Hand-over note after my visit to the planetary robotics spin-off.

They need a remotely driven lunar rover with hybrid wheel-legs, for field trials in a volcanic crater. It is their first machine for outside operators, who will repair it on site with hand tools. Plan on one a year.

What it has to do:
- Go down and climb back up crater walls of up to 40°, in loose volcanic sand with stones the size of a fist.
- Bring back at least 100 g of soil from the bottom.
- The bottom is dark and out of radio sight of the operator, who drives by the picture alone. He must see the way ahead and also the soil being taken.
- Reach 0.5 m/s on firm, level ground and drive for 30 minutes on a charge.
- Come to a halt on a 30° slope when somebody beside it stops it, or when its power fails.

What it has to fit:
- Their transport crate measures 1,250 x 900 x 950 mm inside (length, width, height). The rover travels ready to drive.
- No more than 18 kg complete, since two people carry it to the rim.
- Their ground station sends commands at 868 MHz and receives pictures at 2.4 or 5.8 GHz.
- Their chargers take 14.8 V lithium packs. They want the drives on 29.6 V, to share spares with their other machines.

Conditions: fine abrasive dust, full sun on black rock, no rain.

Money: they have about 12,000 euros for parts and outside work on the first machine. Nothing is left for a second attempt at expensive pieces, so anything likely to break should be cheap to replace.

The designer's answer:

**What the crater asks**

I work the loads at 15 kg, or 147 N. On 40° the pull is 147 × sin 40° = 95 N. Without the repeater, the centre of mass should lie about 193 mm behind the front axle and up to 240 mm high, an estimate to be checked by weighing.

**Getting up the wall**

1. *Two large wheel-legs in front, a small driven wheel at the tail.* Four large wheels lose: two axles of 498 mm wheels, 660 mm apart, fill 1,158 of the crate's 1,250 mm and need a fourth drive. A passive skid loses too. On a 40° climb the tail carries (193 cos 40° + 240 sin 40°)/648 = 0.47 of the weight, which is 61 % of the force on the ground. The tail must therefore pull.

2. *Five legs a wheel.* With 88 mm feet on a 498 mm wheel, the axle bobs 25 mm. With three legs it would bob 88 mm, and the picture with it. Each leg has a rubber tread, a cross plate against sinking, a paddle that pushes sand when driving forward, and a toe that bites when braking or reversing.

3. *Legs bolted to a star.* A one-piece wheel would be scrapped by one broken leg. Stars and legs are cut from 15 mm acetal plate. This is cheap and needs no tool, which the budget demands.

4. *Five paddles at the tail, parallel to the axle.* They grip fore and aft but slide sideways, so the rover steers by the speed difference of its front wheels. The 3 mm aluminium vanes have rubber rims, 240 mm across. Under each axle housing a bent 3 mm skid slopes up before and behind. The bare housings would stand 69 mm above the ground, and strike any stone of 80 mm.

**One drive, used three times**

5. *Torque.* If the front wheels do all the pulling, each needs 95 × 0.249/2 = 11.8 N m. If the tail does it all, it needs 95 × 0.12 = 11.4 N m. Stepping onto the next paddle raises that to 69 × 0.07 + 95 × 0.097 = 14 N m for a moment. A 24 V, 80 W motor with a 169:1 planetary gearhead gives 12 N m rated and 20 N m peak at 25 rpm. Its coupling spider takes 24 N m.

6. *The same ratio at the tail.* A faster gearhead there would suit the small wheel, but would add a second drive to buy and keep as a spare. The price is slip: the tail rolls 5 × 2 × 120 × sin 36° = 705 mm a turn, or 0.29 m/s, and drags above that.

7. *Bearings.* A 30 x 42 x 7 ball bearing and a greased plain bush carry each front wheel, with their middles 13 mm apart. With the whole rover on one wheel and a shock of three, the bush takes 441 × 32/13 = 1,090 N, or 2.3 MPa on 30 x 16 mm. A V-ring behind a turning shield keeps sand out.

8. *Tail rods.* The left rod also takes the rear motor's torque. If a paddle jams while the rover backs on level ground, its root sees 20 N m plus 22 N × 0.5 m, or 31 N m. A 15 x 13 mm tube then bends to about 215 MPa, which leaves 6061-T6 little for shocks. I use carbon tube.

**Taking soil without a strong arm**

9. *A shovel between the tail rods, pushed by the wheels.* One front wheel can push with 20/0.249 = 80 N. At a lip 168 mm below the pivot that is 13.4 N m, while a standard servo gives 2.7 N m. A servo strong enough, or a jointed arm, costs more. So the servo only lowers and lifts the shovel. A stop plate meets the carrier at 210° and takes the digging force, with about 280 N on each pivot bush. Both front wheels at full torque could double these loads if the lip meets a rock, so the operator must dig gently, and the controller must hold the wheels' joint push to 80 N while the shovel is down; that limit is still to be programmed. Lifting needs an estimated 0.7 N m, against 0.9 N m rated.

**Seeing and being heard**

10. *One tilting camera on a raked mast.* Two cameras shown at once would need a second picture channel. The mast puts the camera 636 mm up and within 15 mm fore and aft of the shovel's pivot, so 110° of tilt covers both the way ahead and the digging. That shows little of the way behind the tail, where the rover must go on steep descents, so the camera tilts on to 150° and its picture is then turned over. A 0.3 kg camera 30 mm off balance needs 0.09 N m; its servo has 0.9 N m. Eight lamps, a line laser and infrared LEDs light the ground.

11. *A radio repeater left at the rim.* A cable would drag over the stones, and a taller mast would not fit the crate. The repeater's crossbar sits under a catch on the shovel. When the shovel opens, the repeater tips back in two open forks and the rover drives out from under it. It needs no release motor. Its four round lithium cells give 14.8 V and last 3.4/0.17 = 20 hours.

**Power, stopping and leads**

12. Two 14.8 V, 4 Ah packs in series feed the drives, and a third feeds the electronics. A stop button cuts all five drives. Relays then put 4.7 ohm across each wheel motor.

13. The rear motor's leads run inside the left tail rod. Camera and radio leads are tied along the mast rods. Mast, lamps and shovel unplug at sealed sockets. The rear lid comes back 90 mm before its single plug is pulled.

**Making one machine**

- Acetal, polycarbonate and rubber: cut flat; polycarbonate is bent hot.
- Chassis, shovel, yoke, skids and plates: 5052 sheet, cut and folded with bend radii.
- Shafts, hubs, tubes and housings: turned from bar, then milled or drilled.
- Body ends, carrier, camera and repeater cases: sintered in PA12, so bosses and pockets cost no tool; the carrier's bearing seats are reamed.
- Bought: gearmotors, servos, bearings, carbon tubes, packs, radios, connectors.

**Putting it together**

1. Build the three drive modules on the bench.
2. Fit boards, packs, cross beams and front drives to the chassis; slide on the body ends.
3. Fit tail rods and sampler carrier, then the rear wheel built round its drive, with its skids on. Bond the rear sockets with the axle in a jig.
4. Plug in the leads inside the body; close shell and lid.
5. Add mast, lamps, radio and camera.
6. Load the repeater; fit shovel, then its servo.
7. Fit the front wheels last.

For service, the packs slide out behind the open lid, and one central screw frees each front wheel.

**Check against the brief**

- 40° climb: torque met. At their rated 12 N m the three wheels push with 2 × 12/0.249 + 12/0.12 = 196 N, against 95 N, or 113 N at 18 kg with brakes; steps of 14 N m stay under the 20 N m peak. Grip and the sand's drag are to be tested.
- 40° descent: missed nose first, since it tips at atan(193/240) = 39°. Over 30° it must go down tail first, where it tips only at atan(455/240) = 62°, with the camera tilted to 150°. The line of sight over the tail wheel then meets the ground 636/tan 49° = 553 mm behind the camera, or about 120 mm behind the wheel, and the picture reaches some 2 m further. The infrared LEDs turn with the camera; whether they light that ground well enough is to be tested.
- Fist-sized stones: to be tested. There is about 112 mm under the carrier, but only 66 mm under the skids. A fist is some 80 mm thick or more, and a stone of 80 mm lifts the tail 80 − 66 = 14 mm. On level ground, at the steeper rear slope and a friction of 0.4, that takes 44 × tan(36° + 22°) = 70 N, while the front wheels push with 2 × 12/0.249 = 96 N. On a 40° climb, at the front slope, it takes 95 + 69 × tan(30° + 22°) = 183 N. That is more than the front wheels' peak of 2 × 20/0.249 = 161 N, so there the paddles must help. The skids' ends stand 94 mm high; higher stones still strike them, and the operator must steer round these; whether the client can live with that is still to be asked. Whether the paddles still pull while a skid bears on a stone is to be tested.
- 100 g of soil: the shovel holds an estimated 120 cm³, enough above 0.83 g/cm³; to be tested.
- Dark crater floor, views and radio link: to be tested. Drop the repeater on level ground; on a rough slope it may stick in its forks.
- 0.5 m/s: met, 5 × 0.305 m × 25/60 s = 0.64 m/s, with the tail slipping. Even if it drags with its whole load of 44 N, each front wheel needs only 44 × 0.249/2 = 5.5 N m for that.
- 30 minutes: met, 4 Ah/(3 × 1.8 A) = 44 minutes with all motors at rated torque.
- Halt on 30°: missed. The electrical braking fades with speed, so only gear drag holds the rover at rest, and it may creep down onto whoever stopped it. Each wheel motor needs a spring brake that closes when its current fails, and the rear axle must grow longer to hold one; its size, its room in the drive and how gently it must bite so as not to tip the rover nose down have to be worked out.
- Crate: met, about 1,105 x 777 x 845 mm at the highest point of its stride.
- 18 kg: met on paper; my tally with the repeater is 14.4 kg, which leaves 3.6 kg for the brakes; to be weighed.
- Ground station bands, 14.8 V packs and 29.6 V drives: met. NiMH cells in the repeater would need a charger of their own, so it has lithium cells too, with protection; their heat in full sun is to be tested.
- Dust and sun: to be tested. The rear wheel's two sealed bearings lie open to the sand.
- 12,000 euros: not costed, which must be done from quotes before release. The shared drive, flat-cut legs, standard servos and absence of tooling serve it.
- Repair with hand tools: met for legs, paddles, front wheels and packs, which are screwed, tied or plugged. Missed for the tail rods, which are bonded, and the bearings of the drives and the rear wheel, which are pressed in. The rods need clamped sockets, and the bearings a spare front drive and a spare rear axle, ready to bolt on.
- Another weak spot: the short bearing span lets a front foot wobble about 2 mm.

The model that follows doesn't have the spring brakes yet, and I won't release it until they are in.

design.py (build123d, millimetres) builds the pieces and their assembly, and ends with product, the parts list, where each made piece names the folder of its shop programs. Its other words: bodies: what moves as one, the first standing still; joins: how the copies of a body hold; joints: a tree, each at 0 in the pose drawn; stops: copies that meet at the end of a range; couples: gears, screws, belts and cables; rolls: how it runs on the floor; cables: drawn only; order: each copy with the way it comes from, and how far; show: about six seconds of the product at work; along: threaded on before the wire is fixed; wobbles: wheels off centre; digs: goes into the ground; yearly: how many are made in a year; spec: the ratings, loads, sizes and flows of such a product; drives: what moves each axis; tools: tool points with their payload; unit: two parts of one bought reducer or screw. Part 1 of 5:

FILE: design.py
"""Crater rover: two five-legged star wheels, a paddle wheel at the tail, a shovel, a camera mast and a radio repeater."""
import math
from functools import cache

from build123d import *


def sin(degrees):
    return math.sin(math.radians(degrees))


def cos(degrees):
    return math.cos(math.radians(degrees))


def tan(degrees):
    return math.tan(math.radians(degrees))


def toward(start, length, degrees):
    """The point that lies so far from start, in that direction."""
    return (start[0] + length * cos(degrees), start[1] + length * sin(degrees))


SIDES = (-1, 1)  # the rover's right and left
CLEAR = {3: 3.4, 4: 4.5, 5: 5.5, 6: 6.6}  # clearance holes, ISO 273
PITCH = {3: 0.5, 4: 0.7, 5: 0.8, 6: 1, 12: 1.5}
PILOT = 2.3  # for 2.9 tapping screws
LIMITER_D, LIMITER_HOLE = 6, 6.2  # steel sleeves take the force of M4 screws that clamp plastic to metal
LIMITER_FLANGE, LIMITER_FLANGE_T = 10, 1  # under the body their flanges lie flush in the housings
LEAD_IN = 0.5
SEAT_FIT = 0.01  # k5, under a bearing's inner ring

# ---- Stance. The body's own frame lies on the front axle: x to the left, y to the tail, z up.
TRACK, WHEELBASE, NOSE_UP = 690, 660, 9.5
LEGS, WHEEL_D, WHEEL_T, WHEEL_TURN = 5, 498, 15, 18
STRIDE = 360 / LEGS

# ---- Star and legs: x runs out along a leg
STAR_R, STAR_HUB_R, RING_IN, RING_OUT, STAR_SPOKE, LOOP_WALL, LOOP_BRIDGE = 104, 17, 43, 47, 4.5, 3.5, 4
LOBE_W, LOBE_ROOT_R, SPLINE_ACROSS, SPLINE_PLAY, SPLINE_LEAD = 6, 3.2, 27, 0.05, 0.5
LASER_HOLE = 12  # the spline is milled out from it
LEG_ROOT, LEG_SPLAY, LEG_SEAT = (RING_OUT, 16), 24, 42
LEG_BOWS = ((70, 22), (330, 12))  # radius and angle of the two arcs of a rib
LEG_END, LEG_BASE, LEG_BAR, RIB_SCREW_AT = 224, 4, 5, 37
RIB_ROOT, RIB_KNEE, RIB = 6.5, 5.9, 4.5  # a rib tapers along its arcs: 38 MPa with 20 N m on one foot
RIB_SLOPE = LEG_SPLAY - sum(angle for _, angle in LEG_BOWS)
RIB_BOW = [toward(LEG_ROOT, LEG_SEAT, LEG_SPLAY)]
for (radius, angle), heading in zip(LEG_BOWS, (LEG_SPLAY, LEG_SPLAY - LEG_BOWS[0][1])):
    RIB_BOW.append(toward(RIB_BOW[-1], 2 * radius * sin(angle / 2), heading - angle / 2))
RIB_TIP = (LEG_END, RIB_BOW[-1][1] + (LEG_END - RIB_BOW[-1][0]) * tan(RIB_SLOPE))
CROSS_L, CROSS_W, CROSS_T, CROSS_FLAT, CROSS_RISE, CROSS_R = 88, 48, 2, 32, 12, 12
TREAD_W, TREAD_SEAT, TREAD_TIP = 25, 6, 44
FOOT_SPACER, TREAD_HOLE = 5, 7.8  # the spacer takes the screw's force, and the rubber grips it
BIG_WASHER = {3: (9, 0.8), 4: (12, 1)}  # ISO 7093
TREAD_BASE = LEG_END + CROSS_T
TREAD_TOP = math.sqrt((WHEEL_D / 2) ** 2 - TREAD_TIP ** 2)
TOE_L, TOE_H, TOE_AT, TOE_LEDGE = 36, 33, 6, 4
PADDLE_W, PADDLE_T, PADDLE_FLAT, PADDLE_FLAP, PADDLE_BEND, PADDLE_BEND_R = 86, 3, 54, 31, 55, 20
PADDLE_TIES, TIE_W, TIE_T, TIE_SLOT, TIE_SPAN = (10, 25, 40), 2.5, 1, (3.5, 3), 19
AXLE_Z = TREAD_TOP * cos(STRIDE / 2) + TREAD_TIP * sin(STRIDE / 2)

# ---- Drive module, three alike: z runs outward from the face of its flange
TUBE_D, TUBE_BORE, TUBE_SPIGOT, SPIGOT_L = 42, 38.05, 44, 3
FLANGE_D, FLANGE_T, FLANGE_PCD, FLANGE_SCREWS = 70, 4, 62, 6
FIN_D, FIN_T, FIN_PITCH, FINS, FIN_START = 56, 1.5, 3.5, 13, 14
END_D, END_START, MOTOR_FACE, END_FACE, END_PCD, END_RING = 56, 116, 118, 122, 49.5, 39.5
MOTOR_D, MOTOR_L, GEARHEAD_D, GEARHEAD_L, ENCODER_D, ENCODER_L, MOTOR_TAG = 37, 71, 38, 50, 17, 9, 13
GEAR_PILOT, GEAR_PILOT_L, GEAR_PCD, GEAR_SHAFT, RATIO = 22, 2, 31, 12, 169
GEAR_KEY, GEAR_KEY_L, KEY_PROUD = 4, 16, 1.5  # DIN 6885: 83 MPa on its flank at 12 N m, 139 at 20
KEYWAY_TOP = GEAR_SHAFT / 2 + KEY_PROUD + 0.3
HUB_D, HUB_NOSE, HUB_START, HUB_FACE, JAW_L, JAW_GAP, HUB_SCREW_Z = 25, 120.5, 123, 137, 9.5, 6, 130
SPIDER_T, SPIDER_D, SPIDER_CORE = 10, 24.5, 11  # jaw coupling, size 12
SHAFT_D, SKIRT_BORE, COLLAR_D, COLLAR_START, COLLAR_FACE, SHAFT_END = 30, 26, 42, 151.1, 153, 169
CLIP_T, CLIP_GROOVE = 1.5, 28.6  # DIN 471, 30 x 1.5
BEARING_Z, BEARING_D, BEARING_W = 126.5, 42, 7  # 61806
BUSH_D, BUSH_PRESS = 34, 0.08
WHEEL_BUSH = (SHAFT_D, BUSH_D, 16, 42, 2)  # bore, outside, length, flange and its thickness
BUSH_PLAY, JOURNAL_D = 0.08, 29.97  # a pressed bush closes to E10, and runs on an h9 journal
FOIL_T = 0.6
CAP_STEP, CAP_NOSE_D, CAP_END = 136, 43.6, 149
V_RING_SEAT, V_RING_Z, V_RING_FITTED, V_RING_H, V_RING_BODY = 42, 141, 7, 5, 4.5  # V-40A, for seats of 38 to 43: it is 9 long, and 7 when fitted
LIP_FACE, LIP_PRESS = V_RING_Z + V_RING_FITTED, 0.3
SHIELD_D, SHIELD_SKIRT, SHIELD_BORE, SHIELD_START, WHEEL_FACE = 58, 55, 44, 140, 154.5  # its skirt keeps stones off the V-ring, whose lip runs on the step inside
WASHER_D, WASHER_T, WASHER_PILOT, PILOT_D = 30, 3, 3, 10
DRIVE_X = TRACK / 2 - WHEEL_T / 2 - WHEEL_FACE

# ---- Body
BODY_X, BODY_L, BODY_H, BODY_R, WALL = 195, 250, 106, 4, 3
LIP_X, BAND_X, BAND_W, BAND_T = 92, 106, 20, 3
LEDGE, LEDGE_H = 1.5, 6  # the end housings' deck and floor stand out over their walls
SHELL_T, SHELL_SEAM, SEAM_LAP = 2, 60, 16  # seam to the rear lid
DECK = BODY_H / 2 + BAND_T
SHELL_SCREW_X, SHELL_SCREWS_TOP, SHELL_SCREWS_LOW = 99, (45, 85), (-85, 30, 90)
HOUSING_SCREWS = [(165, -85), (165, 90)]
# Every lead that leaves the body does so by a sealed socket of its own: M8 and M12 to IEC 61076-2, or SMA, 1/4-36
SMA, SMA_PITCH, SMA_HOLE, SMA_L, SMA_TAIL, SMA_GRIP = 6.35, 0.706, 6.5, 11.4, 5, 5
PANEL_THREAD, PANEL_PITCH, PANEL_FLANGE, PANEL_TAIL = {8: 10, 12: 16}, {8: 0.75, 12: 1.5}, {8: (13, 3), 12: (20, 4)}, {8: 12, 12: 15}
PLUG_BODY, PLUG_THREAD, ELBOW = {8: (12.5, 36), 12: (19, 46)}, {8: 6.5, 12: 8.5}, (16, 24)
DECK_X, DECK_T, CAMERA_SOCKET_Y, BAR_SOCKET_Y, COAX_SOCKET_Y, SENDER_SOCKET_Y, BAR_PLUG_TURN = 119, 3, -2, -22, -4, 14, -35
STOP_AT, STOP_NECK, STOP_HOLE = (-8, 92), 8, 22.3  # 22 mm panel hole, IEC 60947-5-1
SWITCH_AT, SHOVEL_SOCKET_AT, CHARGE_AT = (50, 15), (-70, 15), (20, 15)  # in the rear wall
CHASSIS_T, CHASSIS_L, CHASSIS_WALL, FLOOR = 3, 216, 96, -45
CHASSIS_TOP, FLOOR_RAIL = 40, BODY_H / 2 + FLOOR - CHASSIS_T
BEAM_Y, BEAM_H, BEAM_KNEE, BEAM_TAB, BEAM_HOLE = 42, 36, 130, 33, 18  # two beams tie the motor walls together: 50 MPa when a wheel drops 100 mm
# All leads of the rear lid meet in one latching plug on the rear beam. Their service loops let the lid come back 90 mm, and a hand then reaches the latch
LID_SOCKET_AT, LID_SOCKET_BODY, LID_FLANGE, LID_SOCKET_SCREWS = (-54, BEAM_H / 2), (36, 12), (54, 2.5), 46
LID_SOCKET_TAIL, LID_SOCKET_MOUTH, LID_PLUG_END, LATCH_W, LATCH_BARB = 14, 10, 22, 8, 0.6
PACK, PACK_Y, PAD_T = (138, 44, 32), (-8, 36, 80), 2  # as far back as they go, for the way down the crater
PACK_PLUG, CHARGING_PLUG, CHARGING_ASIDE = (24, 16, 8), (20, 10, 6), (14, -14, -14)  # XT60, and beside it XT30
STRAP_X, STRAP_W, STRAP_T, SAND_SEAL_T = 40, 16, 1.5, 12
BOARD_T, BOARD_Z, BOARD_EDGE, STANDOFF_L, STANDOFF_D = 1.6, FLOOR + 7, 4, 10, 4.2
CONTROLLER, CONTROLLER_AT = (150, 66), (0, -72)
DRIVER, DRIVER_AT = (50, 64), [(-125, -50), (125, -50), (129, 57)]
FLOOR_WINDOWS = [((0, -72), (126, 46)), ((0, 14), (48, 70)), ((0, 77), (48, 40)), *[(at, (30, 44)) for at in DRIVER_AT]]  # middle and size
CONTROLLER_PLUGS = {"right driver": (-56, -27), "right encoder": (-38, -27), "rear encoder": (-20, -27), "left encoder": (20, -27), "left driver": (38, -27), "rear driver": (56, -27),
                    "modem": (-58, 27), "sender": (-42, 27), "lamps": (-26, 27), "shovel": (12, 27), "camera": (29, 27), "stop": (46, 27), "switch": (58, 27), "battery": (67, 0)}
DRIVER_PLUGS = {"supply": (-18, -1), "motor": (19, -1), "signals": (0, -15)}
MODEM, MODEM_AT, MODEM_EARS, FUSE_AT, STRIP_AT = (56, 38, 12), (-128, 55), 32, (-120, 0), (120, 0)
FLOOR_EAR = 3.5  # their screw lugs
FLOOR_PARTS = [FUSE_AT, STRIP_AT, *[(MODEM_AT[0] + side * MODEM_EARS, MODEM_AT[1]) for side in SIDES]]

# ---- Mast. The feet lean in about their pins, and the rods rake back in the feet's planes.
PIN_X, PIN_Z, PIN_D = 151, 66, 12
BLOCK_L, BLOCK_T, BLOCK_H, BLOCK_Y, BLOCK_SCREWS = 70, 20, 22, 65, 26
FOOT_PLAY, PIN_INSERT_L = 0.3, 5  # at each end of a foot, between the sintered seats; the pins' set screws run in brass inserts
FOOT_T, FOOT_LEAN, FOOT_RAKE, FOOT_END, FOOT_LOW = 20, 9.3, 34, BLOCK_Y - BLOCK_T / 2 - FOOT_PLAY, -9.5
ROD_D, ROD_Y, ROD_START, ROD_L, FOOT_TOP, FOOT_FACE, FOOT_BOLT, FOOT_SCREW = 12, -45, 15, 570, 92, 13, 26, 58
BOLT_SPACER, GRIP = 10, 0.03  # grip: how far each head plate squeezes the rods
MAST_RAKE = math.degrees(math.atan(tan(FOOT_RAKE) / cos(FOOT_LEAN)))
MAST_LEAN = math.degrees(math.asin(cos(FOOT_RAKE) * sin(FOOT_LEAN)))
CABLE_D, THIN_CABLE, COAX = 5, 3.5, 1.8
MAST_TIES = [[(125, 0), (305, 0), (432, 0)], [(125, 140), (275, 140), (432, 60)]]  # how far up each rod, and on which side the cable lies
HEAD_AT, HEAD_H, HEAD_LOW, HEAD_TOP, HEAD_T, HEAD_GAP = 457, 138, 108, 90, 6, 8
WINDOW_X, WINDOW_H, HEAD_STRIP_H, HEAD_STRIP_T = 52, 106, 24, 2
HEAD_SCREWS_LOW, HEAD_SCREWS_TOP = ((62, 13), (100, 13)), ((28, 130), (83, 130))
CLAMP_SPACER = HEAD_GAP - 1  # the outer screws draw the plates down onto these, and so squeeze the rods
HEAD_FACE = HEAD_GAP / 2 + HEAD_T
BRACKET_T, LUG_T, LUG_R = 5, 5, 12
SENDER, RADIO_WAY = (44, 20, 9), -39
RADIO_X, RADIO_LOW, RADIO_ROOF, WHIP_X, VIDEO_X, AERIAL_AT = (-46, 76), WINDOW_H + 1, 34, -28, 67, 15
AERIAL_FOOT = 2.5  # an antenna stands so far above the roof, over its socket's nut

# ---- Camera, about its tilt axis
TILT_AT, TILT_RANGE = (266, 462), 150  # from the way ahead, past the shovel, to the way behind the tail
CASE_X, CASE_FRONT, CASE_BACK, CASE_Z, CASE_WALL = 44, -20, 42, 36, 2.5
BARREL_D, BARREL_END, RING_D, RING_L, RING_GRIP, RING_BORE = 62, -44, 70, 25, 8, 56
RING_PLAY = 0.4  # over the sintered barrel, which may be 0.3 off its size; the epoxy fills it
PANE_D, PANE_T, PANE_SUNK, GLAND_Y, GLAND_D = 60, 2, 4, -7, 12
CASE_SIDE = [(CASE_FRONT, -CASE_Z), (4, -CASE_Z), (CASE_BACK, -19), (CASE_BACK, CASE_Z), (CASE_FRONT, CASE_Z)]
CASE_SCREWS = [(CASE_FRONT + 5, 5 - CASE_Z), (CASE_FRONT + 5, CASE_Z - 5), (CASE_BACK - 5, CASE_Z - 5), (CASE_BACK - 5, -16)]

# ---- Standard servo, 40 x 20, with a round 25-tooth horn: z along its output, from under its ears
SERVO_L, SERVO_W, SERVO_EARS, SERVO_EAR_T, SERVO_UP, SERVO_DOWN, SERVO_AXIS = 40.4, 20, 54.5, 2.5, 10, 26.7, 10.1
SERVO_HOLES = [(x, y) for x in (-34.85, 14.65) for y in (-5, 5)]
SERVO_MID, SPLINE_D, SPLINE_TOP = SERVO_AXIS - SERVO_L / 2, 5.9, 15.4
SPLINE_TEETH, SPLINE_ROOT, SPLINE_L, OUTPUT_THREAD = 25, 5.4, 3.7, 6
HORN_D, HORN_T, HORN_TOP, HORN_PCD = 20, 3, 17, 14
SLEEVE_D, SLEEVE_FLOAT, LID_BOSS = 7, 1.2, 3  # idler pivot; the horn locates the camera, so this side floats both ways
SLEEVE_L = LUG_T + 2 * SLEEVE_FLOAT
COLLAR_SLOT, COLLAR_SLOT_AT = 21, 3.3
CAMERA_SERVO_X = CASE_X - CASE_WALL - SERVO_UP - 0.3

# ---- Light bar
BAR_L, BAR_H, BAR_DEEP, BAR_T, BAR_AT, BAR_DIP = 300, 30, 20, 2, (-86, 99), 21
LAMPS, LAMP_PITCH, LAMP_D, BAR_SCREW_X, DRIVER_WAY = 8, 36, 22, 143, 7
LASER_BLOCK, LASER_D, LASER_Z, LASER_SCREW_X = (24, 24, 20), 9, 9, 8
LASER_DIP = 8  # against the lamps, so that the line falls 1 m ahead
BAR_PIVOT_D, BAR_PIVOT_END, BAR_PIVOT_LOW, BAR_PIVOT_FLAT = 10, 195, 9, 3.5  # below the bar's middle, and from its axis to the flat on which the bar lies
BAR_SPACER = 3  # under each of the bar's two screws, which so stretch over 5 mm and keep their preload
BAR_LUG_R, BAR_LUG_TOP, BAR_LUG_FOOT, BAR_LUG_W = 9, 11, 5, 15
GROMMET_X, GROMMET_D = (-LAMP_PITCH, 0), 6  # the cable comes in, and the laser's pair goes out

# ---- Tail
TAIL_X, TAIL_Z, TAIL_D = 124, -17, 15
SOCKET_D, SOCKET_T, SOCKET_NECK, SOCKET_L, SOCKET_PCD, CABLE_WAY = 32, 3, 19, 45, 25.5, 10
SOCKET_SEAT, NUT_RING_T, NUT_RING_BORE = 12, 5, 18  # the front sockets are bolted through the body's wall to a tapped ring, which the leads pass without touching
END_HOUSING_D, END_HOUSING_W, END_FLAT = 58, 32, 24
TAIL_START, TAIL_END = BODY_L / 2 + BAND_T, WHEELBASE - END_FLAT
DISC_X, DISC_R, DISC_LUG, DISC_LUG_R, LUG_FILLET = 84, 41, 15, 72, 3  # 20 N m on one lug bend it to 23 MPa
VANE_SCREW_R = (52, 65)  # 20 N m on one end of a vane pull 500 N on a bolt; its washer holds 1400 N of preload on the acetal, at 15 MPa
DRUM_D, DRUM_T, DRUM_GROOVE, DRUM_SEAT = 76, 1.5, 2, 3  # the drum turns with the vanes, and shuts the soil out from the fixed drive
DRUM_L, DRUM_PCD = 2 * (DISC_X + DRUM_SEAT) - 0.6, DRUM_D - DRUM_T
RIM_SQUEEZE, VANE_HEAD_ROOM = 0.4, 9
VANE_IN, VANE_X, VANE_R, VANE_T = 44, 104, 108, 3  # 20 N m on one vane bend it to 90 MPa
RIM_X, RIM_R, RIM_T, RIM_LAP = 106, 120, 3, 36  # where the rims fold, the vanes carry the tail 10 mm lower
RIM_SCREWS = [((VANE_X - 12) * cos(a), VANE_IN + (VANE_R - VANE_IN - 12) * sin(a)) for a in (45, 90, 135)]
REAR_DRIVE_X = WHEEL_FACE - DISC_X
NECK_T, NECK_SEAT, NECK_D, NECK_BORE, NECK_END, NECK_SCREW_X, NECK_SINK = 6, 25, 24, 14, 120, 115, 6
LEAD_ROOM, LEAD_ROOM_L, LEAD_RING = 40, 7, 26  # behind the rear motor and round its encoder, for its tags and leads
NECK_BEARING, STUB_BEARING = (NECK_SEAT, 37, 7), (12, NECK_D, 6)  # 6805 and 6901, with C3 play, as both rings of each are tight
NECK_PRESS, STUB_PRESS = 0.024, 0.016  # N7, of their outer rings in aluminium: just tight still at 70 C; shoulders hold both bearings captive
DISC_POCKET_PCD, DISC_POCKET_W, DISC_POCKET_DEEP = 56, 12, 11  # lightens the bearing disc, inside the drum
REAR_AXLE_Z = AXLE_Z - WHEELBASE * sin(NOSE_UP) + TAIL_Z * cos(NOSE_UP)
REAR_TURN = math.degrees(math.acos(REAR_AXLE_Z / math.hypot(RIM_R, RIM_T / 2)) + math.atan(RIM_T / 2 / RIM_R))
CRADLE_T, CRADLE_HUB, CRADLE_SCREWS = 6, 17, [(19, 0), (0, 19)]
SKID_T, SKID_W, SKID_FRONT, SKID_REAR, SKID_REACH, SKID_SCREWS = 3, 28, 20, 45, (68.5, 56), (-94, -62)  # slopes against the body: 30 and 36 deg to the ground. 69 N on its rear end, with a shock of three, bend it to 185 MPa
FORK_PLAY, FORK_SLACK, LOW_JAW, TOP_JAW = 0.4, 0.5, 7, 4  # across and along the cradle's slot, and how far its jaws reach past the trunnion's middle

# ---- Sampler, about the shovel's pivot
SHOVEL_Y, SHOVEL_RANGE = 360, 210  # its root then hangs straight down, and its lip cuts 20 deep
SHOVEL_LANDS, BACK_OFF = 196, 40  # where its lip meets the ground, and how far the rover backs to lift it straight out of its cut
CARRIER_W, CARRIER_L, CARRIER_H, CARRIER_FRONT, FORK_X, FORK_END = 270, 90, 50, -24, 56, 41
CARRIER_BACK = CARRIER_FRONT + CARRIER_L
GUIDE_D, GUIDE_HEAD, GUIDE_HEAD_L = 18, 25, 10
SHOVEL_W, SHOVEL_T, SHOVEL_OFFSET, SHOVEL_START, SHOVEL_KINK, SHOVEL_BACK, SHOVEL_LIP = 100, 1.5, 8, 18, 52, 88, 73
ROOT_SLOPE, BACK_SLOPE, LIP_SLOPE, MOUTH_SLOPE, MOUTH_L = 60, 70, 2, 52, 55  # the end wall lies 130 from the pivot, which stands 142 to 160 high: the lip always lands before the heel
CATCH_L, CATCH_SLOPE, CATCH_GRIP = 13, 136, 7  # the catch is undercut by 3 deg about the pivot, so the crossbar draws the shovel shut
SLOT_W, SLOT_L, SLOT_END_L = 16, 44, 54
YOKE_T, YOKE_START, YOKE_END, SHOVEL_SCREWS = 2, -13, 47, [(-23, 32), (23, 32)]
EAR_END, EAR_SCREW, FRONT_T, CHEEK_T, CHEEK_L = 76, (68, -4), 2, 8, 18
STOP_PLATE_W, STOP_PLATE_T, STOP_TOE, STOP_LEDGE = 64, 3, 37, 24  # 80 N at the lip bend its toe to 90 MPa
BACK_W, BACK_T, BACK_LOW, BACK_OVER, BACK_SCREWS = 130, 2, -15, 20, [(-45, 0), (0, 12), (45, 0)]
RAIL_L, RAIL_END = 86, 6  # the back plate's folded edges, on which the crossbar lies
SEAL_T, SEAL_SQUEEZE = 4, 1.2
PIVOT_D, PIVOT_START, PIVOT_FLAT, PIVOT_SCREW_X, PIVOT_HEAD, PIVOT_HEAD_L, PIVOT_BOSS = 10, 35, 4, 41, 20, 5.5, 20
PIVOT_BUSH = (PIVOT_D, 12, 7, 18, 1)  # each takes 280 N when the shovel digs, 4.7 MPa
DOG_SLOT = (5.6, 3.2)  # in a pivot pin's head; two screw heads on the servo's horn turn it, and float along it
BUSH_X = SHOVEL_W / 2 + YOKE_T + 0.3 + PIVOT_BUSH[4]
POCKET_X = BUSH_X + PIVOT_BUSH[2] - PIVOT_BUSH[4]
PIVOT_END = POCKET_X + 0.2 + PIVOT_HEAD_L
SHOVEL_SERVO_X = -(PIVOT_END + 0.5 + HORN_TOP)
HATCH, HATCH_AT, HATCH_T, HATCH_SCREWS = (56, 74), (-84, 13.5), 2.5, [(x, y) for x in (-104, -66) for y in (-18, 45)]
POCKET_END, POCKET_W, POCKET_DEEP, EAR_ROOM, SERVO_WALL, SERVO_WAY_X = 111, 44, 41, 59, 8, -98
SERVO_WAY_Z, LEAD_SLOT, TONGUE_W = -8, 4.6, 4  # the servo's lead drops into an open slot, which a tongue of the hatch closes over it
HOLLOW_WALL = 3
REAMER_WAY = 12.5  # through the carrier's left end, so that both bush seats are reamed in line; the guide closes it
KINK = toward(toward((0, 0), SHOVEL_KINK, ROOT_SLOPE), SHOVEL_OFFSET, ROOT_SLOPE + 90)
HEEL = toward(KINK, SHOVEL_BACK, BACK_SLOPE)
LIP = toward(HEEL, SHOVEL_LIP, LIP_SLOPE)
CATCH = toward(LIP, -MOUTH_L, MOUTH_SLOPE)
CATCH_ROOT = toward(CATCH, CATCH_L, CATCH_SLOPE)

# ---- Repeater. Its plate stands behind the rear wheel, and its wire frame lies forward over the tail.
WIRE_D, WIRE_BEND, HEEL_BEND, WIRE_X, WAIST_X, WIRE_Z = 6, 18, 40, 122, 72, 16
REPEATER_Y, REPEATER_LEAN, WIRE_TOP, WIRE_TOP_X, CAP_AT = 773, 5, 288, 40, 296
PLATE_LOW, PLATE_HIGH, PLATE_T, BOX_DEEP, CELL_D, CELL_L = 58, 200, 1.5, 28, 36, 146
AERIAL_COLLAR, COLLAR_TAPER = (364, 392), 11  # tapered, so that the shovel cannot hook it
RELAY_SWITCH_AT, JACK_D = (70, -18), 8  # switch and charging jack, in the box's lower wall
RELAY_MODEM_Y, RELAY_VIDEO, RELAY_VIDEO_AT, TRIPLEXER, TRIPLEXER_Y = 175, (50, 36, 14), (38, 100), (36, 20, 9), 137
CAP_SLOT = 7  # the cap's two sockets are slotted, since the bent frame's ends stray by 0.7; epoxy fills them
CELL_TAPE, SADDLE_L, CELL_WAY = (19, 1), CELL_L - 20, 4  # foam tape holds each cell stick in its saddle, and gives as they warm unequally
TRUNNION_Y, NOSE_AT, KNOB_AT, KNOB_L, AERIAL_D = 714, (312, 94), 184, 42, 5
NOSE_X = 66  # the frame is wider than the shovel all round its sweep
NOSE_CAP, NOSE_TAIL = (40, 23), 42
TIPPED, LYING, LEFT_BEHIND = 82, 90 - NOSE_UP - REPEATER_LEAN, 150  # its turn when it meets the ground and when it lies flat, and how far back it then is
WIRE_LEAN = math.degrees(math.atan((WIRE_X - WIRE_TOP_X) / WIRE_TOP))
IN_THE_CATCH = toward(toward(CATCH, CATCH_GRIP, CATCH_SLOPE), WIRE_D / 2, CATCH_SLOPE + 90)
CROSSBAR_AT = (SHOVEL_Y + IN_THE_CATCH[0], TAIL_Z + IN_THE_CATCH[1])


def wire_x(height):
    """Half the width of the repeater's frame, so far up its plate."""
    return WIRE_X - height * tan(WIRE_LEAN)


BOX_SCREWS = [(side * (wire_x(h) - 13), h) for side in SIDES for h in (PLATE_LOW + 9, PLATE_HIGH - 8)] + [(0, PLATE_LOW + 12)]


# ---------------------------------------------------------------- Sketch and hole helpers
LOW = (Align.CENTER, Align.CENTER, Align.MIN)
HIGH = (Align.CENTER, Align.CENTER, Align.MAX)
X, Y, Z = Vector(1, 0, 0), Vector(0, 1, 0), Vector(0, 0, 1)


def facing(origin, normal, x_dir=None):
    """A place whose z points along normal."""
    return Plane(origin=origin, x_dir=x_dir, z_dir=normal).location


def outline(corners, plane=Plane.XY):
    """A polygon; a third number rounds that corner."""
    with BuildSketch(plane) as sketch:
        Polygon(*[corner[:2] for corner in corners], align=None)
        for corner in corners:
            if len(corner) > 2:
                fillet(sketch.vertices().sort_by_distance((*corner[:2], 0))[0], corner[2])
    return sketch.sketch


def both_sides(half):
    """The corners of one half, and their mirror image across x."""
    return [*half, *[(c[0], -c[1], *c[2:]) for c in reversed(half)]]


def folded(corners, thickness, radius, plane=Plane.XY):
    """The section of a bent sheet. The corners are those of one face, and the sheet lies to their left."""
    headings = [math.degrees(math.atan2(b[1] - a[1], b[0] - a[0])) for a, b in zip(corners, corners[1:])]
    near, far = [corners[0]], [toward(corners[0], thickness, headings[0] + 90)]
    for corner, before, after in zip(corners[1:], headings, headings[1:]):
        turn = (after - before + 180) % 360 - 180
        near.append((*corner, radius + thickness * (turn > 0)))
        far.append((*toward(corner, thickness / cos(turn / 2), before + turn / 2 + 90), radius + thickness * (turn < 0)))
    return outline([*near, corners[-1], toward(corners[-1], thickness, headings[-1] + 90), *reversed(far)], plane)


def stepped(start, steps, edge=LEAD_IN, bore=False):
    """Radius and height along a stepped shaft or bore. A step is (diameter, end); the corners that stand out are chamfered."""
    way, points = (-1 if bore else 1), []
    for k, (d, end) in enumerate(steps):
        r = d / 2
        before, after = (edge and d and (not 0 <= j < len(steps) or way * (d - steps[j][0]) > 2 * edge) for j in (k - 1, k + 1))
        points += [(r - way * edge, start), (r, start + edge)] if before else [(r, start)]
        points += [(r, end - edge), (r - way * edge, end)] if after else [(r, end)]
        start = end
    return points


def half_section(outside, inside=None):
    """The sketch that is revolved about z."""
    return outline([*outside, *reversed(inside or [(0, outside[0][1]), (0, outside[-1][1])])], Plane.XZ)


def tapped(d, depth):
    """A blind thread, drilled three pitches deeper."""
    Hole(d / 2, depth)
    Hole((d - PITCH[d]) / 2, depth + 3 * PITCH[d])


def insert_hole(d, length):
    """The seat of a heat-set insert."""
    Hole((d + 1) / 2, length + 1.5)


def board_holes(size):
    """At the corners, and half way along a long board."""
    return [(x * (size[0] / 2 - BOARD_EDGE), y * (size[1] / 2 - BOARD_EDGE)) for x in ((-1, 0, 1) if size[0] > 100 else SIDES) for y in SIDES]


# ---------------------------------------------------------------- Front wheels
RIB_SCREWS = [facing((*toward(toward((LEG_ROOT[0], side * LEG_ROOT[1]), RIB_SCREW_AT, side * LEG_SPLAY), RIB_ROOT, side * (LEG_SPLAY - 90)), 0),
                     (sin(LEG_SPLAY), -side * cos(LEG_SPLAY), 0), Z) for side in SIDES]
ROOT_SCREW = facing((RING_OUT + LEG_BASE, 0, 0), X, Z)
FOOT_SEAT = facing((TREAD_BASE, 0, 0), X, Z)
AROUND = [Rot(0, 0, k * STRIDE) for k in range(LEGS)]


def wheel_spline(play=0.0):
    """The section of the wheel shaft's end, and of the hole that it drives."""
    with BuildSketch() as sketch:
        with PolarLocations((SPLINE_ACROSS - LOBE_W) / 4, LEGS):
            SlotCenterToCenter((SPLINE_ACROSS - LOBE_W) / 2, LOBE_W - 2 * play)
        fillet([v for v in sketch.vertices() if math.hypot(v.X, v.Y) < LOBE_W], LOBE_ROOT_R + play)
    return sketch.sketch


def star_plate():
    far = toward(LEG_ROOT, STAR_R, LEG_SPLAY)
    inner = [toward(point, LOOP_WALL, LEG_SPLAY + 90) for point in (toward(LEG_ROOT, -10, LEG_SPLAY), far)]
    with BuildPart() as star:
        with BuildSketch() as plate:
            Circle(STAR_R)
            with PolarLocations(0, LEGS):
                add(outline(both_sides([LEG_ROOT, far])), mode=Mode.SUBTRACT)
            fillet([v for v in plate.vertices() if math.hypot(v.X, v.Y) > STAR_R - 1 and abs(v.Y) > 1], 7)
        extrude(amount=WHEEL_T / 2, both=True)
        with BuildSketch() as loops:
            Circle(STAR_R - LOOP_BRIDGE)
            Circle(RING_OUT, mode=Mode.SUBTRACT)
            with PolarLocations(0, LEGS):
                add(outline(both_sides(inner)), mode=Mode.SUBTRACT)
            fillet(loops.vertices(), 3)
        extrude(amount=WHEEL_T, both=True, mode=Mode.SUBTRACT)
        with BuildSketch() as windows:
            RegularPolygon(RING_IN, 2 * LEGS, major_radius=False, rotation=STRIDE / 4)
            Circle(STAR_HUB_R, mode=Mode.SUBTRACT)
            with PolarLocations(STAR_R / 2, 2 * LEGS, STRIDE / 4):
                Rectangle(STAR_R, STAR_SPOKE, mode=Mode.SUBTRACT)
            fillet([v for v in windows.vertices() if abs(v.Y) > 0.1], 2)
            Circle(LASER_HOLE / 2)
        extrude(amount=WHEEL_T, both=True, mode=Mode.SUBTRACT)
        with Locations(*[turn * facing((RING_OUT, 0, 0), X) for turn in AROUND]):
            Hole(CLEAR[4] / 2, RING_OUT - RING_IN + 1)
        with Locations(*[turn * place * Pos(0, 0, -RIB_ROOT) for turn in AROUND for place in RIB_SCREWS]):
            Hole(CLEAR[3] / 2, LOOP_WALL + 1)
    return star.part


@cache
def make_star():
    with BuildPart() as star:
        add(star_plate())
        extrude(wheel_spline(), amount=WHEEL_T, both=True, mode=Mode.SUBTRACT)
    return star.part


def leg_outline():
    with BuildSketch() as sketch:
        with BuildLine():
            Polyline((RING_OUT, 0), LEG_ROOT, RIB_BOW[0])
            for (radius, _), start, end in zip(LEG_BOWS, RIB_BOW, RIB_BOW[1:]):
                RadiusArc(start, end, radius)
            seat = CROSS_W / 2 + 0.15  # between two lugs, which keep the cross plate from turning
            Polyline(RIB_BOW[-1], toward(RIB_TIP, CROSS_T / cos(RIB_SLOPE), RIB_SLOPE), (TREAD_BASE, seat), (LEG_END, seat), (LEG_END, 0))
            mirror(about=Plane.XZ)
        make_face()
    return sketch.sketch


def leg_eye():
    """The room between the ribs."""
    root, knee, shin = (toward(point, thick, heading - 90) for point, thick, heading
                        in zip(RIB_BOW, (RIB_ROOT, RIB_KNEE, RIB), (LEG_SPLAY, LEG_SPLAY - LEG_BOWS[0][1], RIB_SLOPE)))
    low, high = RING_OUT + LEG_BASE, LEG_END - LEG_BAR
    with BuildSketch() as eye:
        with BuildLine():
            seat = Line((low, root[1] - (root[0] - low) * tan(LEG_SPLAY)), root)
            bow = TangentArc(root, knee, tangent=seat % 1)
            TangentArc(knee, shin, tangent=bow % 1)
            tip = Line(shin, (high, shin[1] + (high - shin[0]) * tan(RIB_SLOPE)))
            mirror(about=Plane.XZ)
            for end in (seat @ 0, tip @ 1):
                Line(end, (end.X, -end.Y))
        make_face()
        fillet(eye.vertices().group_by(Axis.X)[0] + eye.vertices().group_by(Axis.X)[-1], 3)
    return eye.sketch


@cache
def make_leg():
    with BuildPart() as leg:
        extrude(leg_outline(), amount=WHEEL_T / 2, both=True)
        fillet(leg.edges().filter_by(Axis.Z).group_by(Axis.X)[0], 1.5)
        extrude(leg_eye(), amount=WHEEL_T, both=True, mode=Mode.SUBTRACT)
        with Locations(facing((LEG_END, 0, 0), X)):
            Hole(CLEAR[4] / 2)
        with Locations(*RIB_SCREWS):
            Hole(CLEAR[3] / 2, RIB_ROOT + 1)
    return leg.part


@cache
def make_cross_plate():
    """z points outward, x along the axle."""
    tip = toward((CROSS_FLAT / 2, 0), (CROSS_L - CROSS_FLAT) / 2, CROSS_RISE)
    with BuildPart() as plate:
        extrude(folded([(-tip[0], tip[1]), (-CROSS_FLAT / 2, 0), (CROSS_FLAT / 2, 0), tip], CROSS_T, 10, Plane.XZ), amount=CROSS_W / 2, both=True)
        fillet([e for e in plate.edges() if abs(e.length - CROSS_T) < 0.01 and abs(e.center().X) > tip[0] - 1], CROSS_R)
        Hole(CLEAR[4] / 2)
    return plate.part


@cache
def make_tread():
    seat = TREAD_BASE + TREAD_SEAT
    with BuildPart() as tread:
        extrude(outline(both_sides([(TREAD_BASE, 36), (TREAD_TOP - 1.5, TREAD_TIP), (TREAD_TOP, TREAD_TIP), (seat + 1, 22, 8), (seat + 5, 9), (seat, 6.5)])),
                amount=TREAD_W / 2, both=True)
        with Locations(FOOT_SEAT):
            Hole(TREAD_HOLE / 2)
    return tread.part


@cache
def make_toe():
    """x runs from the leg's tip along the rib. The tie lies in the notch of the ledge."""
    notch = (TOE_AT + 2.5, TOE_AT + 3 + TIE_W)
    with BuildPart() as toe:
        extrude(outline([(TOE_AT, 0), (TOE_AT + TOE_L, 0), (TOE_AT + TOE_L, 2), (TOE_AT + 14, TOE_H), (TOE_AT + 12, TOE_H), (notch[1] + 1, TOE_LEDGE + 2),
                         (notch[1], TOE_LEDGE), (notch[0], TOE_LEDGE), (notch[0] - 0.5, TOE_LEDGE + 2), (TOE_AT, TOE_LEDGE + 2)]), amount=TREAD_W / 2, both=True)
    return toe.part


@cache
def make_paddle():
    """x runs from the leg's tip along the rib, z away from the rib."""
    end = toward((PADDLE_FLAT, 0), PADDLE_FLAP, PADDLE_BEND)
    with BuildPart() as paddle:
        extrude(folded([(0, 0), (PADDLE_FLAT, 0), end], PADDLE_T, PADDLE_BEND_R, Plane.XZ), amount=PADDLE_W / 2, both=True)
        for x, radius in ((0, 14), (end[0], 18)):
            fillet([e for e in paddle.edges() if abs(e.length - PADDLE_T) < 0.01 and abs(e.center().X - x) < PADDLE_T], radius)
        with Locations(*[(x, side * TIE_SPAN / 2) for x in PADDLE_TIES for side in SIDES]):
            Box(*TIE_SLOT, 3 * PADDLE_T, mode=Mode.SUBTRACT)
    return paddle.part


def rib_tie(half_span, height):
    """A cable tie round the rib and what lies on it: the rib's outer face is z = 0, the tie's width runs along x."""
    inside = [(WHEEL_T / 2, -RIB), (half_span, -0.2), (half_span, height), (-half_span, height), (-half_span, -0.2), (-WHEEL_T / 2, -RIB)]
    with BuildPart() as tie:
        with BuildSketch(Plane.YZ):
            add(outline(inside))
            offset(amount=TIE_T)
            with Locations((WHEEL_T / 2 - 1, -RIB - 2.3)):
                Rectangle(5, 3.6)
            add(outline(inside), mode=Mode.SUBTRACT)
        extrude(amount=TIE_W / 2, both=True)
    return tie.part


@cache
def make_paddle_tie():
    return rib_tie((TIE_SPAN - TIE_SLOT[1]) / 2, PADDLE_T)


@cache
def make_toe_tie():
    return rib_tie(TREAD_W / 2, TOE_LEDGE)


# ---------------------------------------------------------------- Drive module
FIN_AT = [FIN_START + k * FIN_PITCH for k in range(FINS)]
TUBE_OUTSIDE = (stepped(-SPIGOT_L, [(TUBE_SPIGOT - 0.04, 0), (FLANGE_D, FLANGE_T), (TUBE_D, FIN_START)])[:-1]
                + [point for z in FIN_AT for point in ((TUBE_D / 2, z), (FIN_D / 2, z), (FIN_D / 2, z + FIN_T), (TUBE_D / 2, z + FIN_T))]
                + stepped(FIN_AT[-1], [(TUBE_D, END_START), (END_D, END_FACE), (BEARING_D - 0.04, BEARING_Z)], 0.3)[2:])
TUBE_INSIDE = stepped(-SPIGOT_L, [(TUBE_BORE, MOTOR_FACE), (GEAR_PILOT + 0.05, END_FACE), (END_RING, BEARING_Z)], 0.3, bore=True)
CAP_OUTSIDE = stepped(END_FACE, [(END_D, CAP_STEP), (CAP_NOSE_D, V_RING_Z), (V_RING_SEAT, CAP_END)], 0.4)
CAP_INSIDE = stepped(END_FACE, [(BEARING_D, BEARING_Z + BEARING_W), (END_RING - 0.5, BEARING_Z + BEARING_W + 1), (BUSH_D, CAP_END)], 0.3, bore=True)
HUB_OUTSIDE = stepped(HUB_NOSE, [(GEAR_PILOT - 1, HUB_START), (HUB_D, HUB_FACE + JAW_L)], 0.3)
HUB_INSIDE = stepped(HUB_NOSE, [(GEAR_SHAFT, HUB_FACE + JAW_L)], 0.3, bore=True)
JAW_TIP, JAW_FLOOR = HUB_FACE + SPIDER_T + 0.1 - JAW_L, HUB_FACE + SPIDER_T + 0.1
JOURNAL_START = BEARING_Z + BEARING_W + 0.5
SHAFT_OUTSIDE = stepped(HUB_START, [(SHAFT_D + SEAT_FIT, JOURNAL_START), (JOURNAL_D, COLLAR_START), (COLLAR_D, COLLAR_FACE), (SPLINE_ACROSS, SHAFT_END)], 0.4)[:-2] + [(SPLINE_ACROSS / 2, SHAFT_END)]
SKIRT_INSIDE = stepped(HUB_START, [(SKIRT_BORE, JAW_TIP), (0, SHAFT_END - WASHER_PILOT), (PILOT_D, SHAFT_END)], 0.3, bore=True)
SHIELD_OUTSIDE = stepped(SHIELD_START, [(SHIELD_D, WHEEL_FACE)], 0.3)
SHIELD_INSIDE = stepped(SHIELD_START, [(SHIELD_SKIRT, LIP_FACE), (SHIELD_BORE, COLLAR_FACE), (SPLINE_ACROSS + 0.1, WHEEL_FACE)], 0.3, bore=True)
WASHER_OUTSIDE = stepped(-WASHER_PILOT, [(PILOT_D - 0.05, 0), (WASHER_D, WASHER_T)])
WASHER_INSIDE = [(CLEAR[6] / 2, -WASHER_PILOT), (CLEAR[6] / 2, WASHER_T)]
HUB_THREAD = 16


@cache
def make_drive_tube():
    with BuildPart() as tube:
        revolve(half_section(TUBE_OUTSIDE, TUBE_INSIDE), Axis.Z)
        with Locations((0, 0, FLANGE_T)), PolarLocations(FLANGE_PCD / 2, FLANGE_SCREWS):
            Hole(CLEAR[3] / 2, FLANGE_T)
        with Locations((0, 0, END_FACE)):
            with PolarLocations(END_PCD / 2, FLANGE_SCREWS):
                Hole(3 / 2, END_FACE - END_START)
            with PolarLocations(GEAR_PCD / 2, 4, 45):
                CounterSinkHole(CLEAR[3] / 2, 3.4, END_FACE - MOTOR_FACE, 90)
    return tube.part


@cache
def make_bearing_cap():
    with BuildPart() as cap:
        revolve(half_section(CAP_OUTSIDE, CAP_INSIDE), Axis.Z)
        with Locations((0, 0, CAP_STEP)), PolarLocations(END_PCD / 2, FLANGE_SCREWS):
            Hole(CLEAR[3] / 2, CAP_STEP - END_FACE)
    return cap.part


def jaws(turn, reach):
    """Two opposite jaws of the coupling; the spider's arms lie along the diagonals."""
    with BuildSketch() as sketch:
        with PolarLocations(JAW_GAP / 2 / sin(45), 2, turn):
            Polygon((0, 0), (reach, -reach), (reach, reach), align=None)
    return sketch.sketch


@cache
def make_motor_hub():
    with BuildPart() as hub:
        revolve(half_section(HUB_OUTSIDE, HUB_INSIDE), Axis.Z)
        with BuildSketch(Plane.XY.offset(HUB_FACE)):
            Circle(HUB_D)
            add(jaws(90, HUB_D), mode=Mode.SUBTRACT)
        extrude(amount=JAW_L, mode=Mode.SUBTRACT)
        with BuildSketch(Plane.XY.offset(HUB_NOSE)):
            Rectangle(KEYWAY_TOP, GEAR_KEY, align=(Align.MIN, Align.CENTER))
        extrude(amount=HUB_FACE - HUB_NOSE, mode=Mode.SUBTRACT)
        with Locations(facing((0, HUB_D / 2, HUB_SCREW_Z), Y)):
            Hole(4 / 2, HUB_D / 2)
    return hub.part


@cache
def make_spider():
    with BuildPart() as spider:
        with BuildSketch(Plane.XY.offset(HUB_FACE)):
            Circle(SPIDER_CORE / 2)
            with PolarLocations(0, 2, 45, 180):
                RectangleRounded(SPIDER_D, JAW_GAP, 2.5)
        extrude(amount=SPIDER_T)
    return spider.part


def jaw_pocket():
    with BuildSketch(Plane.XY.offset(JAW_TIP)) as pocket:
        Circle(SKIRT_BORE / 2 - 0.2)
        add(jaws(0, HUB_D), mode=Mode.SUBTRACT)
        fillet([v for v in pocket.vertices() if abs(v.X) > 1 and abs(v.Y) > 1], 2.7)
        Circle(SPIDER_CORE / 2 + 0.5)
    return pocket.sketch


@cache
def make_wheel_shaft():
    with BuildPart() as shaft:
        revolve(half_section(SHAFT_OUTSIDE, SKIRT_INSIDE), Axis.Z)
        with BuildSketch(Plane.XY.offset(BEARING_Z)):  # circlip groove
            Circle(SHAFT_D)
            Circle(CLIP_GROOVE / 2, mode=Mode.SUBTRACT)
        extrude(amount=-CLIP_T - 0.1, mode=Mode.SUBTRACT)
        extrude(jaw_pocket(), amount=JAW_FLOOR - JAW_TIP, mode=Mode.SUBTRACT)
        with BuildSketch(Plane.XY.offset(WHEEL_FACE - 0.5)):
            Circle(SPLINE_ACROSS)
            add(wheel_spline(SPLINE_PLAY), mode=Mode.SUBTRACT)
        extrude(amount=WHEEL_T + 1, mode=Mode.SUBTRACT)
        chamfer(shaft.faces().sort_by(Axis.Z)[-1].outer_wire().edges(), SPLINE_LEAD)
        with Locations((0, 0, SHAFT_END)):
            tapped(6, HUB_THREAD)
    return shaft.part


@cache
def make_sand_shield():
    with BuildPart() as shield:
        revolve(half_section(SHIELD_OUTSIDE, SHIELD_INSIDE), Axis.Z)
    return shield.part


@cache
def make_v_ring():
    """As it sits, stretched onto the cap's nose. It keeps the sand out of the bush and the grease in"""
    low, high, root = V_RING_SEAT / 2 - 0.5, V_RING_SEAT / 2 + V_RING_H, V_RING_Z + V_RING_BODY
    with BuildPart() as ring:
        revolve(outline([(low, V_RING_Z), (high - 0.5, V_RING_Z), (high - 0.5, root - 0.5), (low + 2, root), (high, LIP_FACE - 0.6), (high - 0.4, LIP_FACE + LIP_PRESS),
                         (low, root + 0.8)], Plane.XZ), Axis.Z)
    return ring.part


@cache
def make_hub_washer():
    with BuildPart() as washer:
        revolve(half_section(WASHER_OUTSIDE, WASHER_INSIDE), Axis.Z)
    return washer.part


def sleeve(outside, inside, start=0.0, edge=0.0):
    """A plain round bought part from its steps."""
    with BuildPart() as part:
        revolve(half_section(stepped(start, outside, edge), inside and stepped(start, inside, 0, bore=True)), Axis.Z)
    return part.part


GEARHEAD_Z, MOTOR_Z = MOTOR_FACE - GEARHEAD_L, MOTOR_FACE - GEARHEAD_L - MOTOR_L

@cache
def make_motor():
    return sleeve([(MOTOR_D, GEARHEAD_Z)], [(4.05, MOTOR_Z + 6), (24, GEARHEAD_Z - 6), (4.05, GEARHEAD_Z)], MOTOR_Z, 0.5)


@cache
def make_motor_rotor():
    return sleeve([(4, MOTOR_Z + 6.1), (11, MOTOR_Z + 17), (23, GEARHEAD_Z - 6.1), (4, GEARHEAD_Z + 1), (7, GEARHEAD_Z + 9)], None, MOTOR_Z - 5)


@cache
def make_encoder():
    return sleeve([(ENCODER_D, MOTOR_Z)], [(0, MOTOR_Z - 6), (12, MOTOR_Z)], MOTOR_Z - ENCODER_L, 0.5)


@cache
def make_gearhead():
    with BuildPart() as gearhead:
        add(sleeve([(GEARHEAD_D, MOTOR_FACE), (GEAR_PILOT, MOTOR_FACE + GEAR_PILOT_L)], [(30, MOTOR_FACE - 12), (GEAR_SHAFT + 0.05, MOTOR_FACE + GEAR_PILOT_L)], GEARHEAD_Z, 0.3))
        with Locations((0, 0, MOTOR_FACE)), PolarLocations(GEAR_PCD / 2, 4, 45):
            Hole(3 / 2, 8)
    return gearhead.part


@cache
def make_gearhead_shaft():
    """Three stages of planets on their carriers, without teeth, and the keyed output."""
    with BuildPart() as shaft:
        for stage in range(3):
            with Locations((0, 0, GEARHEAD_Z + 1 + 12.3 * stage)):
                with PolarLocations(9.25, 3, 60 * stage):
                    Cylinder(5.25, 8.5, align=LOW)
                with Locations((0, 0, 8.5)):
                    Cylinder(14, 3.8, align=LOW)
        with Locations((0, 0, HUB_FACE - 0.2)):
            Cylinder(GEAR_SHAFT / 2 - 0.005, HUB_FACE - 0.2 - GEARHEAD_Z - 36, align=HIGH)
            with Locations((GEAR_SHAFT / 2 + KEY_PROUD - GEAR_KEY / 2, 0, -0.2)):
                Box(GEAR_KEY, GEAR_KEY - 0.02, GEAR_KEY_L, align=HIGH)
    return shaft.part


@cache
def make_heat_foil():
    """Stuck round the motor, at its free thickness: the tube squeezes it by 12 %."""
    return sleeve([(MOTOR_D + 2 * FOIL_T, FIN_AT[-1])], [(MOTOR_D, FIN_AT[-1])], FIN_START)


@cache
def make_sand_seal():
    """Foam round each front tube, at its free thickness: the body's end wall squeezes it by a third"""
    return sleeve([(TUBE_D + 2 * SAND_SEAL_T, BODY_X - DRIVE_X)], [(TUBE_D, BODY_X - DRIVE_X)], FLANGE_T)


@cache
def make_bush(bore, outside, length, flange, thick):
    """As it is sold, before the press fit closes its bore; its flange stands on z = 0."""
    return sleeve([(outside + BUSH_PRESS, 0), (flange, thick)], [(bore + BUSH_PRESS + BUSH_PLAY, thick)], thick - length, 0.3)


@cache
def make_circlip():
    with BuildPart() as clip:
        with BuildSketch(Plane.XY.offset(BEARING_Z)):
            with Locations((-0.7, 0)):
                Circle(CLIP_GROOVE / 2 + 2.8)
            with Locations(*[(CLIP_GROOVE / 2 + 2, side * 3.2) for side in SIDES]):
                Circle(2.3)
                Circle(1, mode=Mode.SUBTRACT)
            Circle(CLIP_GROOVE / 2, mode=Mode.SUBTRACT)
            Rectangle(SHAFT_D, 2, align=(Align.MIN, Align.CENTER), mode=Mode.SUBTRACT)
        extrude(amount=-CLIP_T)
    return clip.part


@cache
def make_inner_ring(bore, outside, width):
    return sleeve([(bore + 0.32 * (outside - bore), width)], [(bore, width)])


@cache
def make_outer_ring(bore, outside, width):
    """With the balls and the seals."""
    race, seal = outside - 0.32 * (outside - bore), bore + 0.32 * (outside - bore) + 0.1
    return sleeve([(outside, width)], [(race, 0.3), (seal, width - 0.3), (race, width)])


# ---------------------------------------------------------------- Body
BLOCK_HOLES = [(PIN_X + x * BLOCK_SCREWS, y * BLOCK_Y) for y in SIDES for x in SIDES]
FLOOR_SCREWS = [(SHELL_SCREW_X, y) for y in SHELL_SCREWS_LOW]
DECK_SOCKETS = {1: [(CAMERA_SOCKET_Y, PANEL_THREAD[12])], -1: [(BAR_SOCKET_Y, PANEL_THREAD[8]), (COAX_SOCKET_Y, SMA), (SENDER_SOCKET_Y, PANEL_THREAD[8])]}


def end_housing(side):
    with BuildPart() as housing:
        with BuildSketch(Plane.YZ.offset(LIP_X)):
            RectangleRounded(BODY_L, BODY_H, BODY_R)
        extrude(amount=BODY_X - LIP_X)
        fillet(housing.faces().sort_by(Axis.X)[-1].edges(), BODY_R - 0.5)
        with BuildSketch(Plane.YZ.offset(BAND_X)):
            RectangleRounded(BODY_L + 2 * BAND_T, BODY_H + 2 * BAND_T, BODY_R + BAND_T)
        extrude(amount=BAND_W)
        with BuildSketch(*[Plane.XY.offset(up * (BODY_H - LEDGE_H) / 2) for up in SIDES]):
            with Locations((BAND_X + BAND_W / 2, 0)):
                RectangleRounded(BODY_X + LEDGE - BAND_X - BAND_W / 2, BODY_L + 2 * LEDGE, BODY_R, align=(Align.MIN, Align.CENTER))
        extrude(amount=LEDGE_H / 2, both=True)
        with BuildSketch(Plane.YZ.offset(LIP_X)):
            RectangleRounded(BODY_L - 2 * WALL, BODY_H - 2 * WALL, 2)
        extrude(amount=BODY_X - LIP_X - WALL, mode=Mode.SUBTRACT)
        with BuildSketch(Plane.XY.offset(DECK)):  # seats of the mast blocks and the sockets
            with Locations(*[(PIN_X, y * BLOCK_Y) for y in SIDES]):
                Rectangle(BLOCK_L, BLOCK_T)
            for y, thread_d in DECK_SOCKETS[side]:
                with Locations((DECK_X, y)):
                    Circle(thread_d / 2 + 4.5)
        extrude(amount=-BAND_T - 1)
        with BuildSketch(Plane.XY.offset(BODY_H / 2 - 1)):  # ribs and bosses under the deck
            with Locations(*[((BAND_X + BODY_X - 1) / 2, y * BLOCK_Y) for y in SIDES]):
                Rectangle(BODY_X - BAND_X - 1, 12)
            with Locations(*[(SHELL_SCREW_X, y) for y in SHELL_SCREWS_TOP]):
                Circle(5)
        extrude(amount=-9)
        with BuildSketch(Plane.XY.offset(FLOOR - CHASSIS_T)):  # rails under the chassis
            for y in SHELL_SCREWS_LOW:
                with Locations(((LIP_X + BODY_X - 1) / 2, y)):
                    Rectangle(BODY_X - LIP_X - 1, 12)
        extrude(amount=-WALL)
        with Locations((TAIL_X, BODY_L / 2 - 1, 0)):  # pillar that leads the wheel's torque from the tail rod into deck and floor
            Box(SOCKET_D + 8, SOCKET_SEAT - BAND_T - 1, BODY_H - 2 * BODY_R + 4, align=(Align.CENTER, Align.MAX, Align.CENTER))
        with Locations(facing((TAIL_X, TAIL_START, TAIL_Z), Y, X)):  # seat of the tail socket
            Cylinder(SOCKET_D / 2 + 1.5, SOCKET_SEAT, align=HIGH)
            Hole(CABLE_WAY / 2, SOCKET_SEAT)
            with PolarLocations(SOCKET_PCD / 2, 4, 45):
                Hole(CLEAR[3] / 2, SOCKET_SEAT)
        with Locations(facing((BODY_X, 0, 0), X)):
            Hole(FIN_D / 2 + 0.5, WALL)
        with Locations(*[(x, y, DECK) for x, y in BLOCK_HOLES]):
            insert_hole(4, 8)
        with Locations(*[(SHELL_SCREW_X, y, BODY_H / 2) for y in SHELL_SCREWS_TOP]):
            insert_hole(3, 6)
        for y, thread_d in DECK_SOCKETS[side]:
            with BuildSketch(Plane.XY.offset(DECK - DECK_T)):  # a pocket keeps each socket's hexagon from turning
                with Locations((DECK_X, y)):
                    RegularPolygon(NUTS[thread_d][0] / 2 + 0.2, 6, major_radius=False, rotation=30)
            extrude(amount=-WALL, mode=Mode.SUBTRACT)
            with Locations((DECK_X, y, DECK)):
                Hole(thread_d / 2 + 0.15, DECK_T)
        with Locations(*[(x, y, FLOOR) for x, y in FLOOR_SCREWS]):
            Hole(CLEAR[4] / 2, 12)
        with Locations(*[facing((x, y, -BODY_H / 2), -Z) for x, y in HOUSING_SCREWS]):
            CounterBoreHole(LIMITER_HOLE / 2, LIMITER_FLANGE / 2 + 0.2, LIMITER_FLANGE_T, FLOOR_RAIL)
        if side < 0:
            mirror(about=Plane.YZ, mode=Mode.REPLACE)
    return housing.part


@cache
def make_left_housing():
    return end_housing(1)


@cache
def make_right_housing():
    return end_housing(-1)


def shell_half(end):
    """A channel from the seam round the front (-1) or the rear (1) of the body."""
    y, z = end * BODY_L / 2, end * BODY_H / 2
    seam = SHELL_SEAM + end * 0.15
    with BuildPart() as shell:
        extrude(folded([(seam, z), (y, z), (y, -z), (seam, -z)], SHELL_T, BODY_R, Plane.YZ), amount=BAND_X - 0.2, both=True)
        for screws, d, height in ((SHELL_SCREWS_TOP, 3, DECK), (SHELL_SCREWS_LOW, 4, -BODY_H / 2)):
            with Locations(*[(side * SHELL_SCREW_X, at, height) for side in SIDES for at in screws if end * (at - SHELL_SEAM) > 0]):
                Hole(CLEAR[d] / 2, 5)
    return shell.part


@cache
def make_centre_shell():
    return shell_half(-1)


@cache
def make_rear_lid():
    with BuildPart() as lid:
        add(shell_half(1))
        with Locations((*STOP_AT, DECK)):
            Hole(STOP_HOLE / 2, 5)
        for (x, z), d in ((SWITCH_AT, 6.3), (SHOVEL_SOCKET_AT, PANEL_THREAD[8] + 0.3), (CHARGE_AT, PANEL_THREAD[12] + 0.3)):
            with Locations(facing((x, TAIL_START, z), Y)):
                Hole(d / 2, 5)
    return lid.part


@cache
def make_seam_strip():
    """Laps the seam from inside, against sand"""
    with BuildPart() as strip:
        with BuildSketch():
            RectangleRounded(2 * LIP_X - 0.6, SEAM_LAP, 1.5)
        extrude(amount=SHELL_T)
    return strip.part


BOARD_POSTS = [(at[0] + x, at[1] + y) for size, at in [(CONTROLLER, CONTROLLER_AT)] + [(DRIVER, at) for at in DRIVER_AT] for x, y in board_holes(size)]
CHASSIS_NUTS = [(side * x, y) for side in SIDES for x, y in FLOOR_SCREWS + HOUSING_SCREWS]
STRAP_Y = (PACK_Y[0] - PACK[1] / 2, PACK_Y[-1] + PACK[1] / 2)
PACK_TOP = FLOOR + PAD_T + PACK[2]


@cache
def make_chassis():
    """Carries both front drives, the packs and the boards"""
    low = FLOOR - CHASSIS_T
    with BuildPart() as chassis:
        extrude(folded([(-DRIVE_X, CHASSIS_TOP), (-DRIVE_X, low), (DRIVE_X, low), (DRIVE_X, CHASSIS_TOP)], CHASSIS_T, 4, Plane.XZ), amount=CHASSIS_L / 2, both=True)
        for side in SIDES:
            corner = [(side * CHASSIS_L / 2, FLOOR + 18), (side * CHASSIS_WALL / 2, CHASSIS_TOP), (side * CHASSIS_L / 2, CHASSIS_TOP)]
            extrude(outline(corner, Plane.YZ), amount=BODY_X, both=True, mode=Mode.SUBTRACT)
        with Locations(facing((DRIVE_X, 0, 0), X, Y)):
            Hole(TUBE_SPIGOT / 2 + 0.1)
            with PolarLocations(FLANGE_PCD / 2, FLANGE_SCREWS):
                Hole(CLEAR[3] / 2)
        with BuildSketch(Plane.XY.offset(FLOOR)):
            with Locations(*[(side * STRAP_X, y + way * 1.5) for side in SIDES for y, way in zip(STRAP_Y, SIDES)]):
                Rectangle(STRAP_W + 2, 3)
            for middle, size in FLOOR_WINDOWS:
                with Locations(middle):
                    RectangleRounded(*size, 8)
            for places, d in ((BOARD_POSTS, STANDOFF_D), (CHASSIS_NUTS, 5.4), (FLOOR_PARTS, 4.2)):
                with Locations(*places):
                    Circle(d / 2)
        extrude(amount=-CHASSIS_T, mode=Mode.SUBTRACT)
    return chassis.part


BEAM_END = DRIVE_X - CHASSIS_T
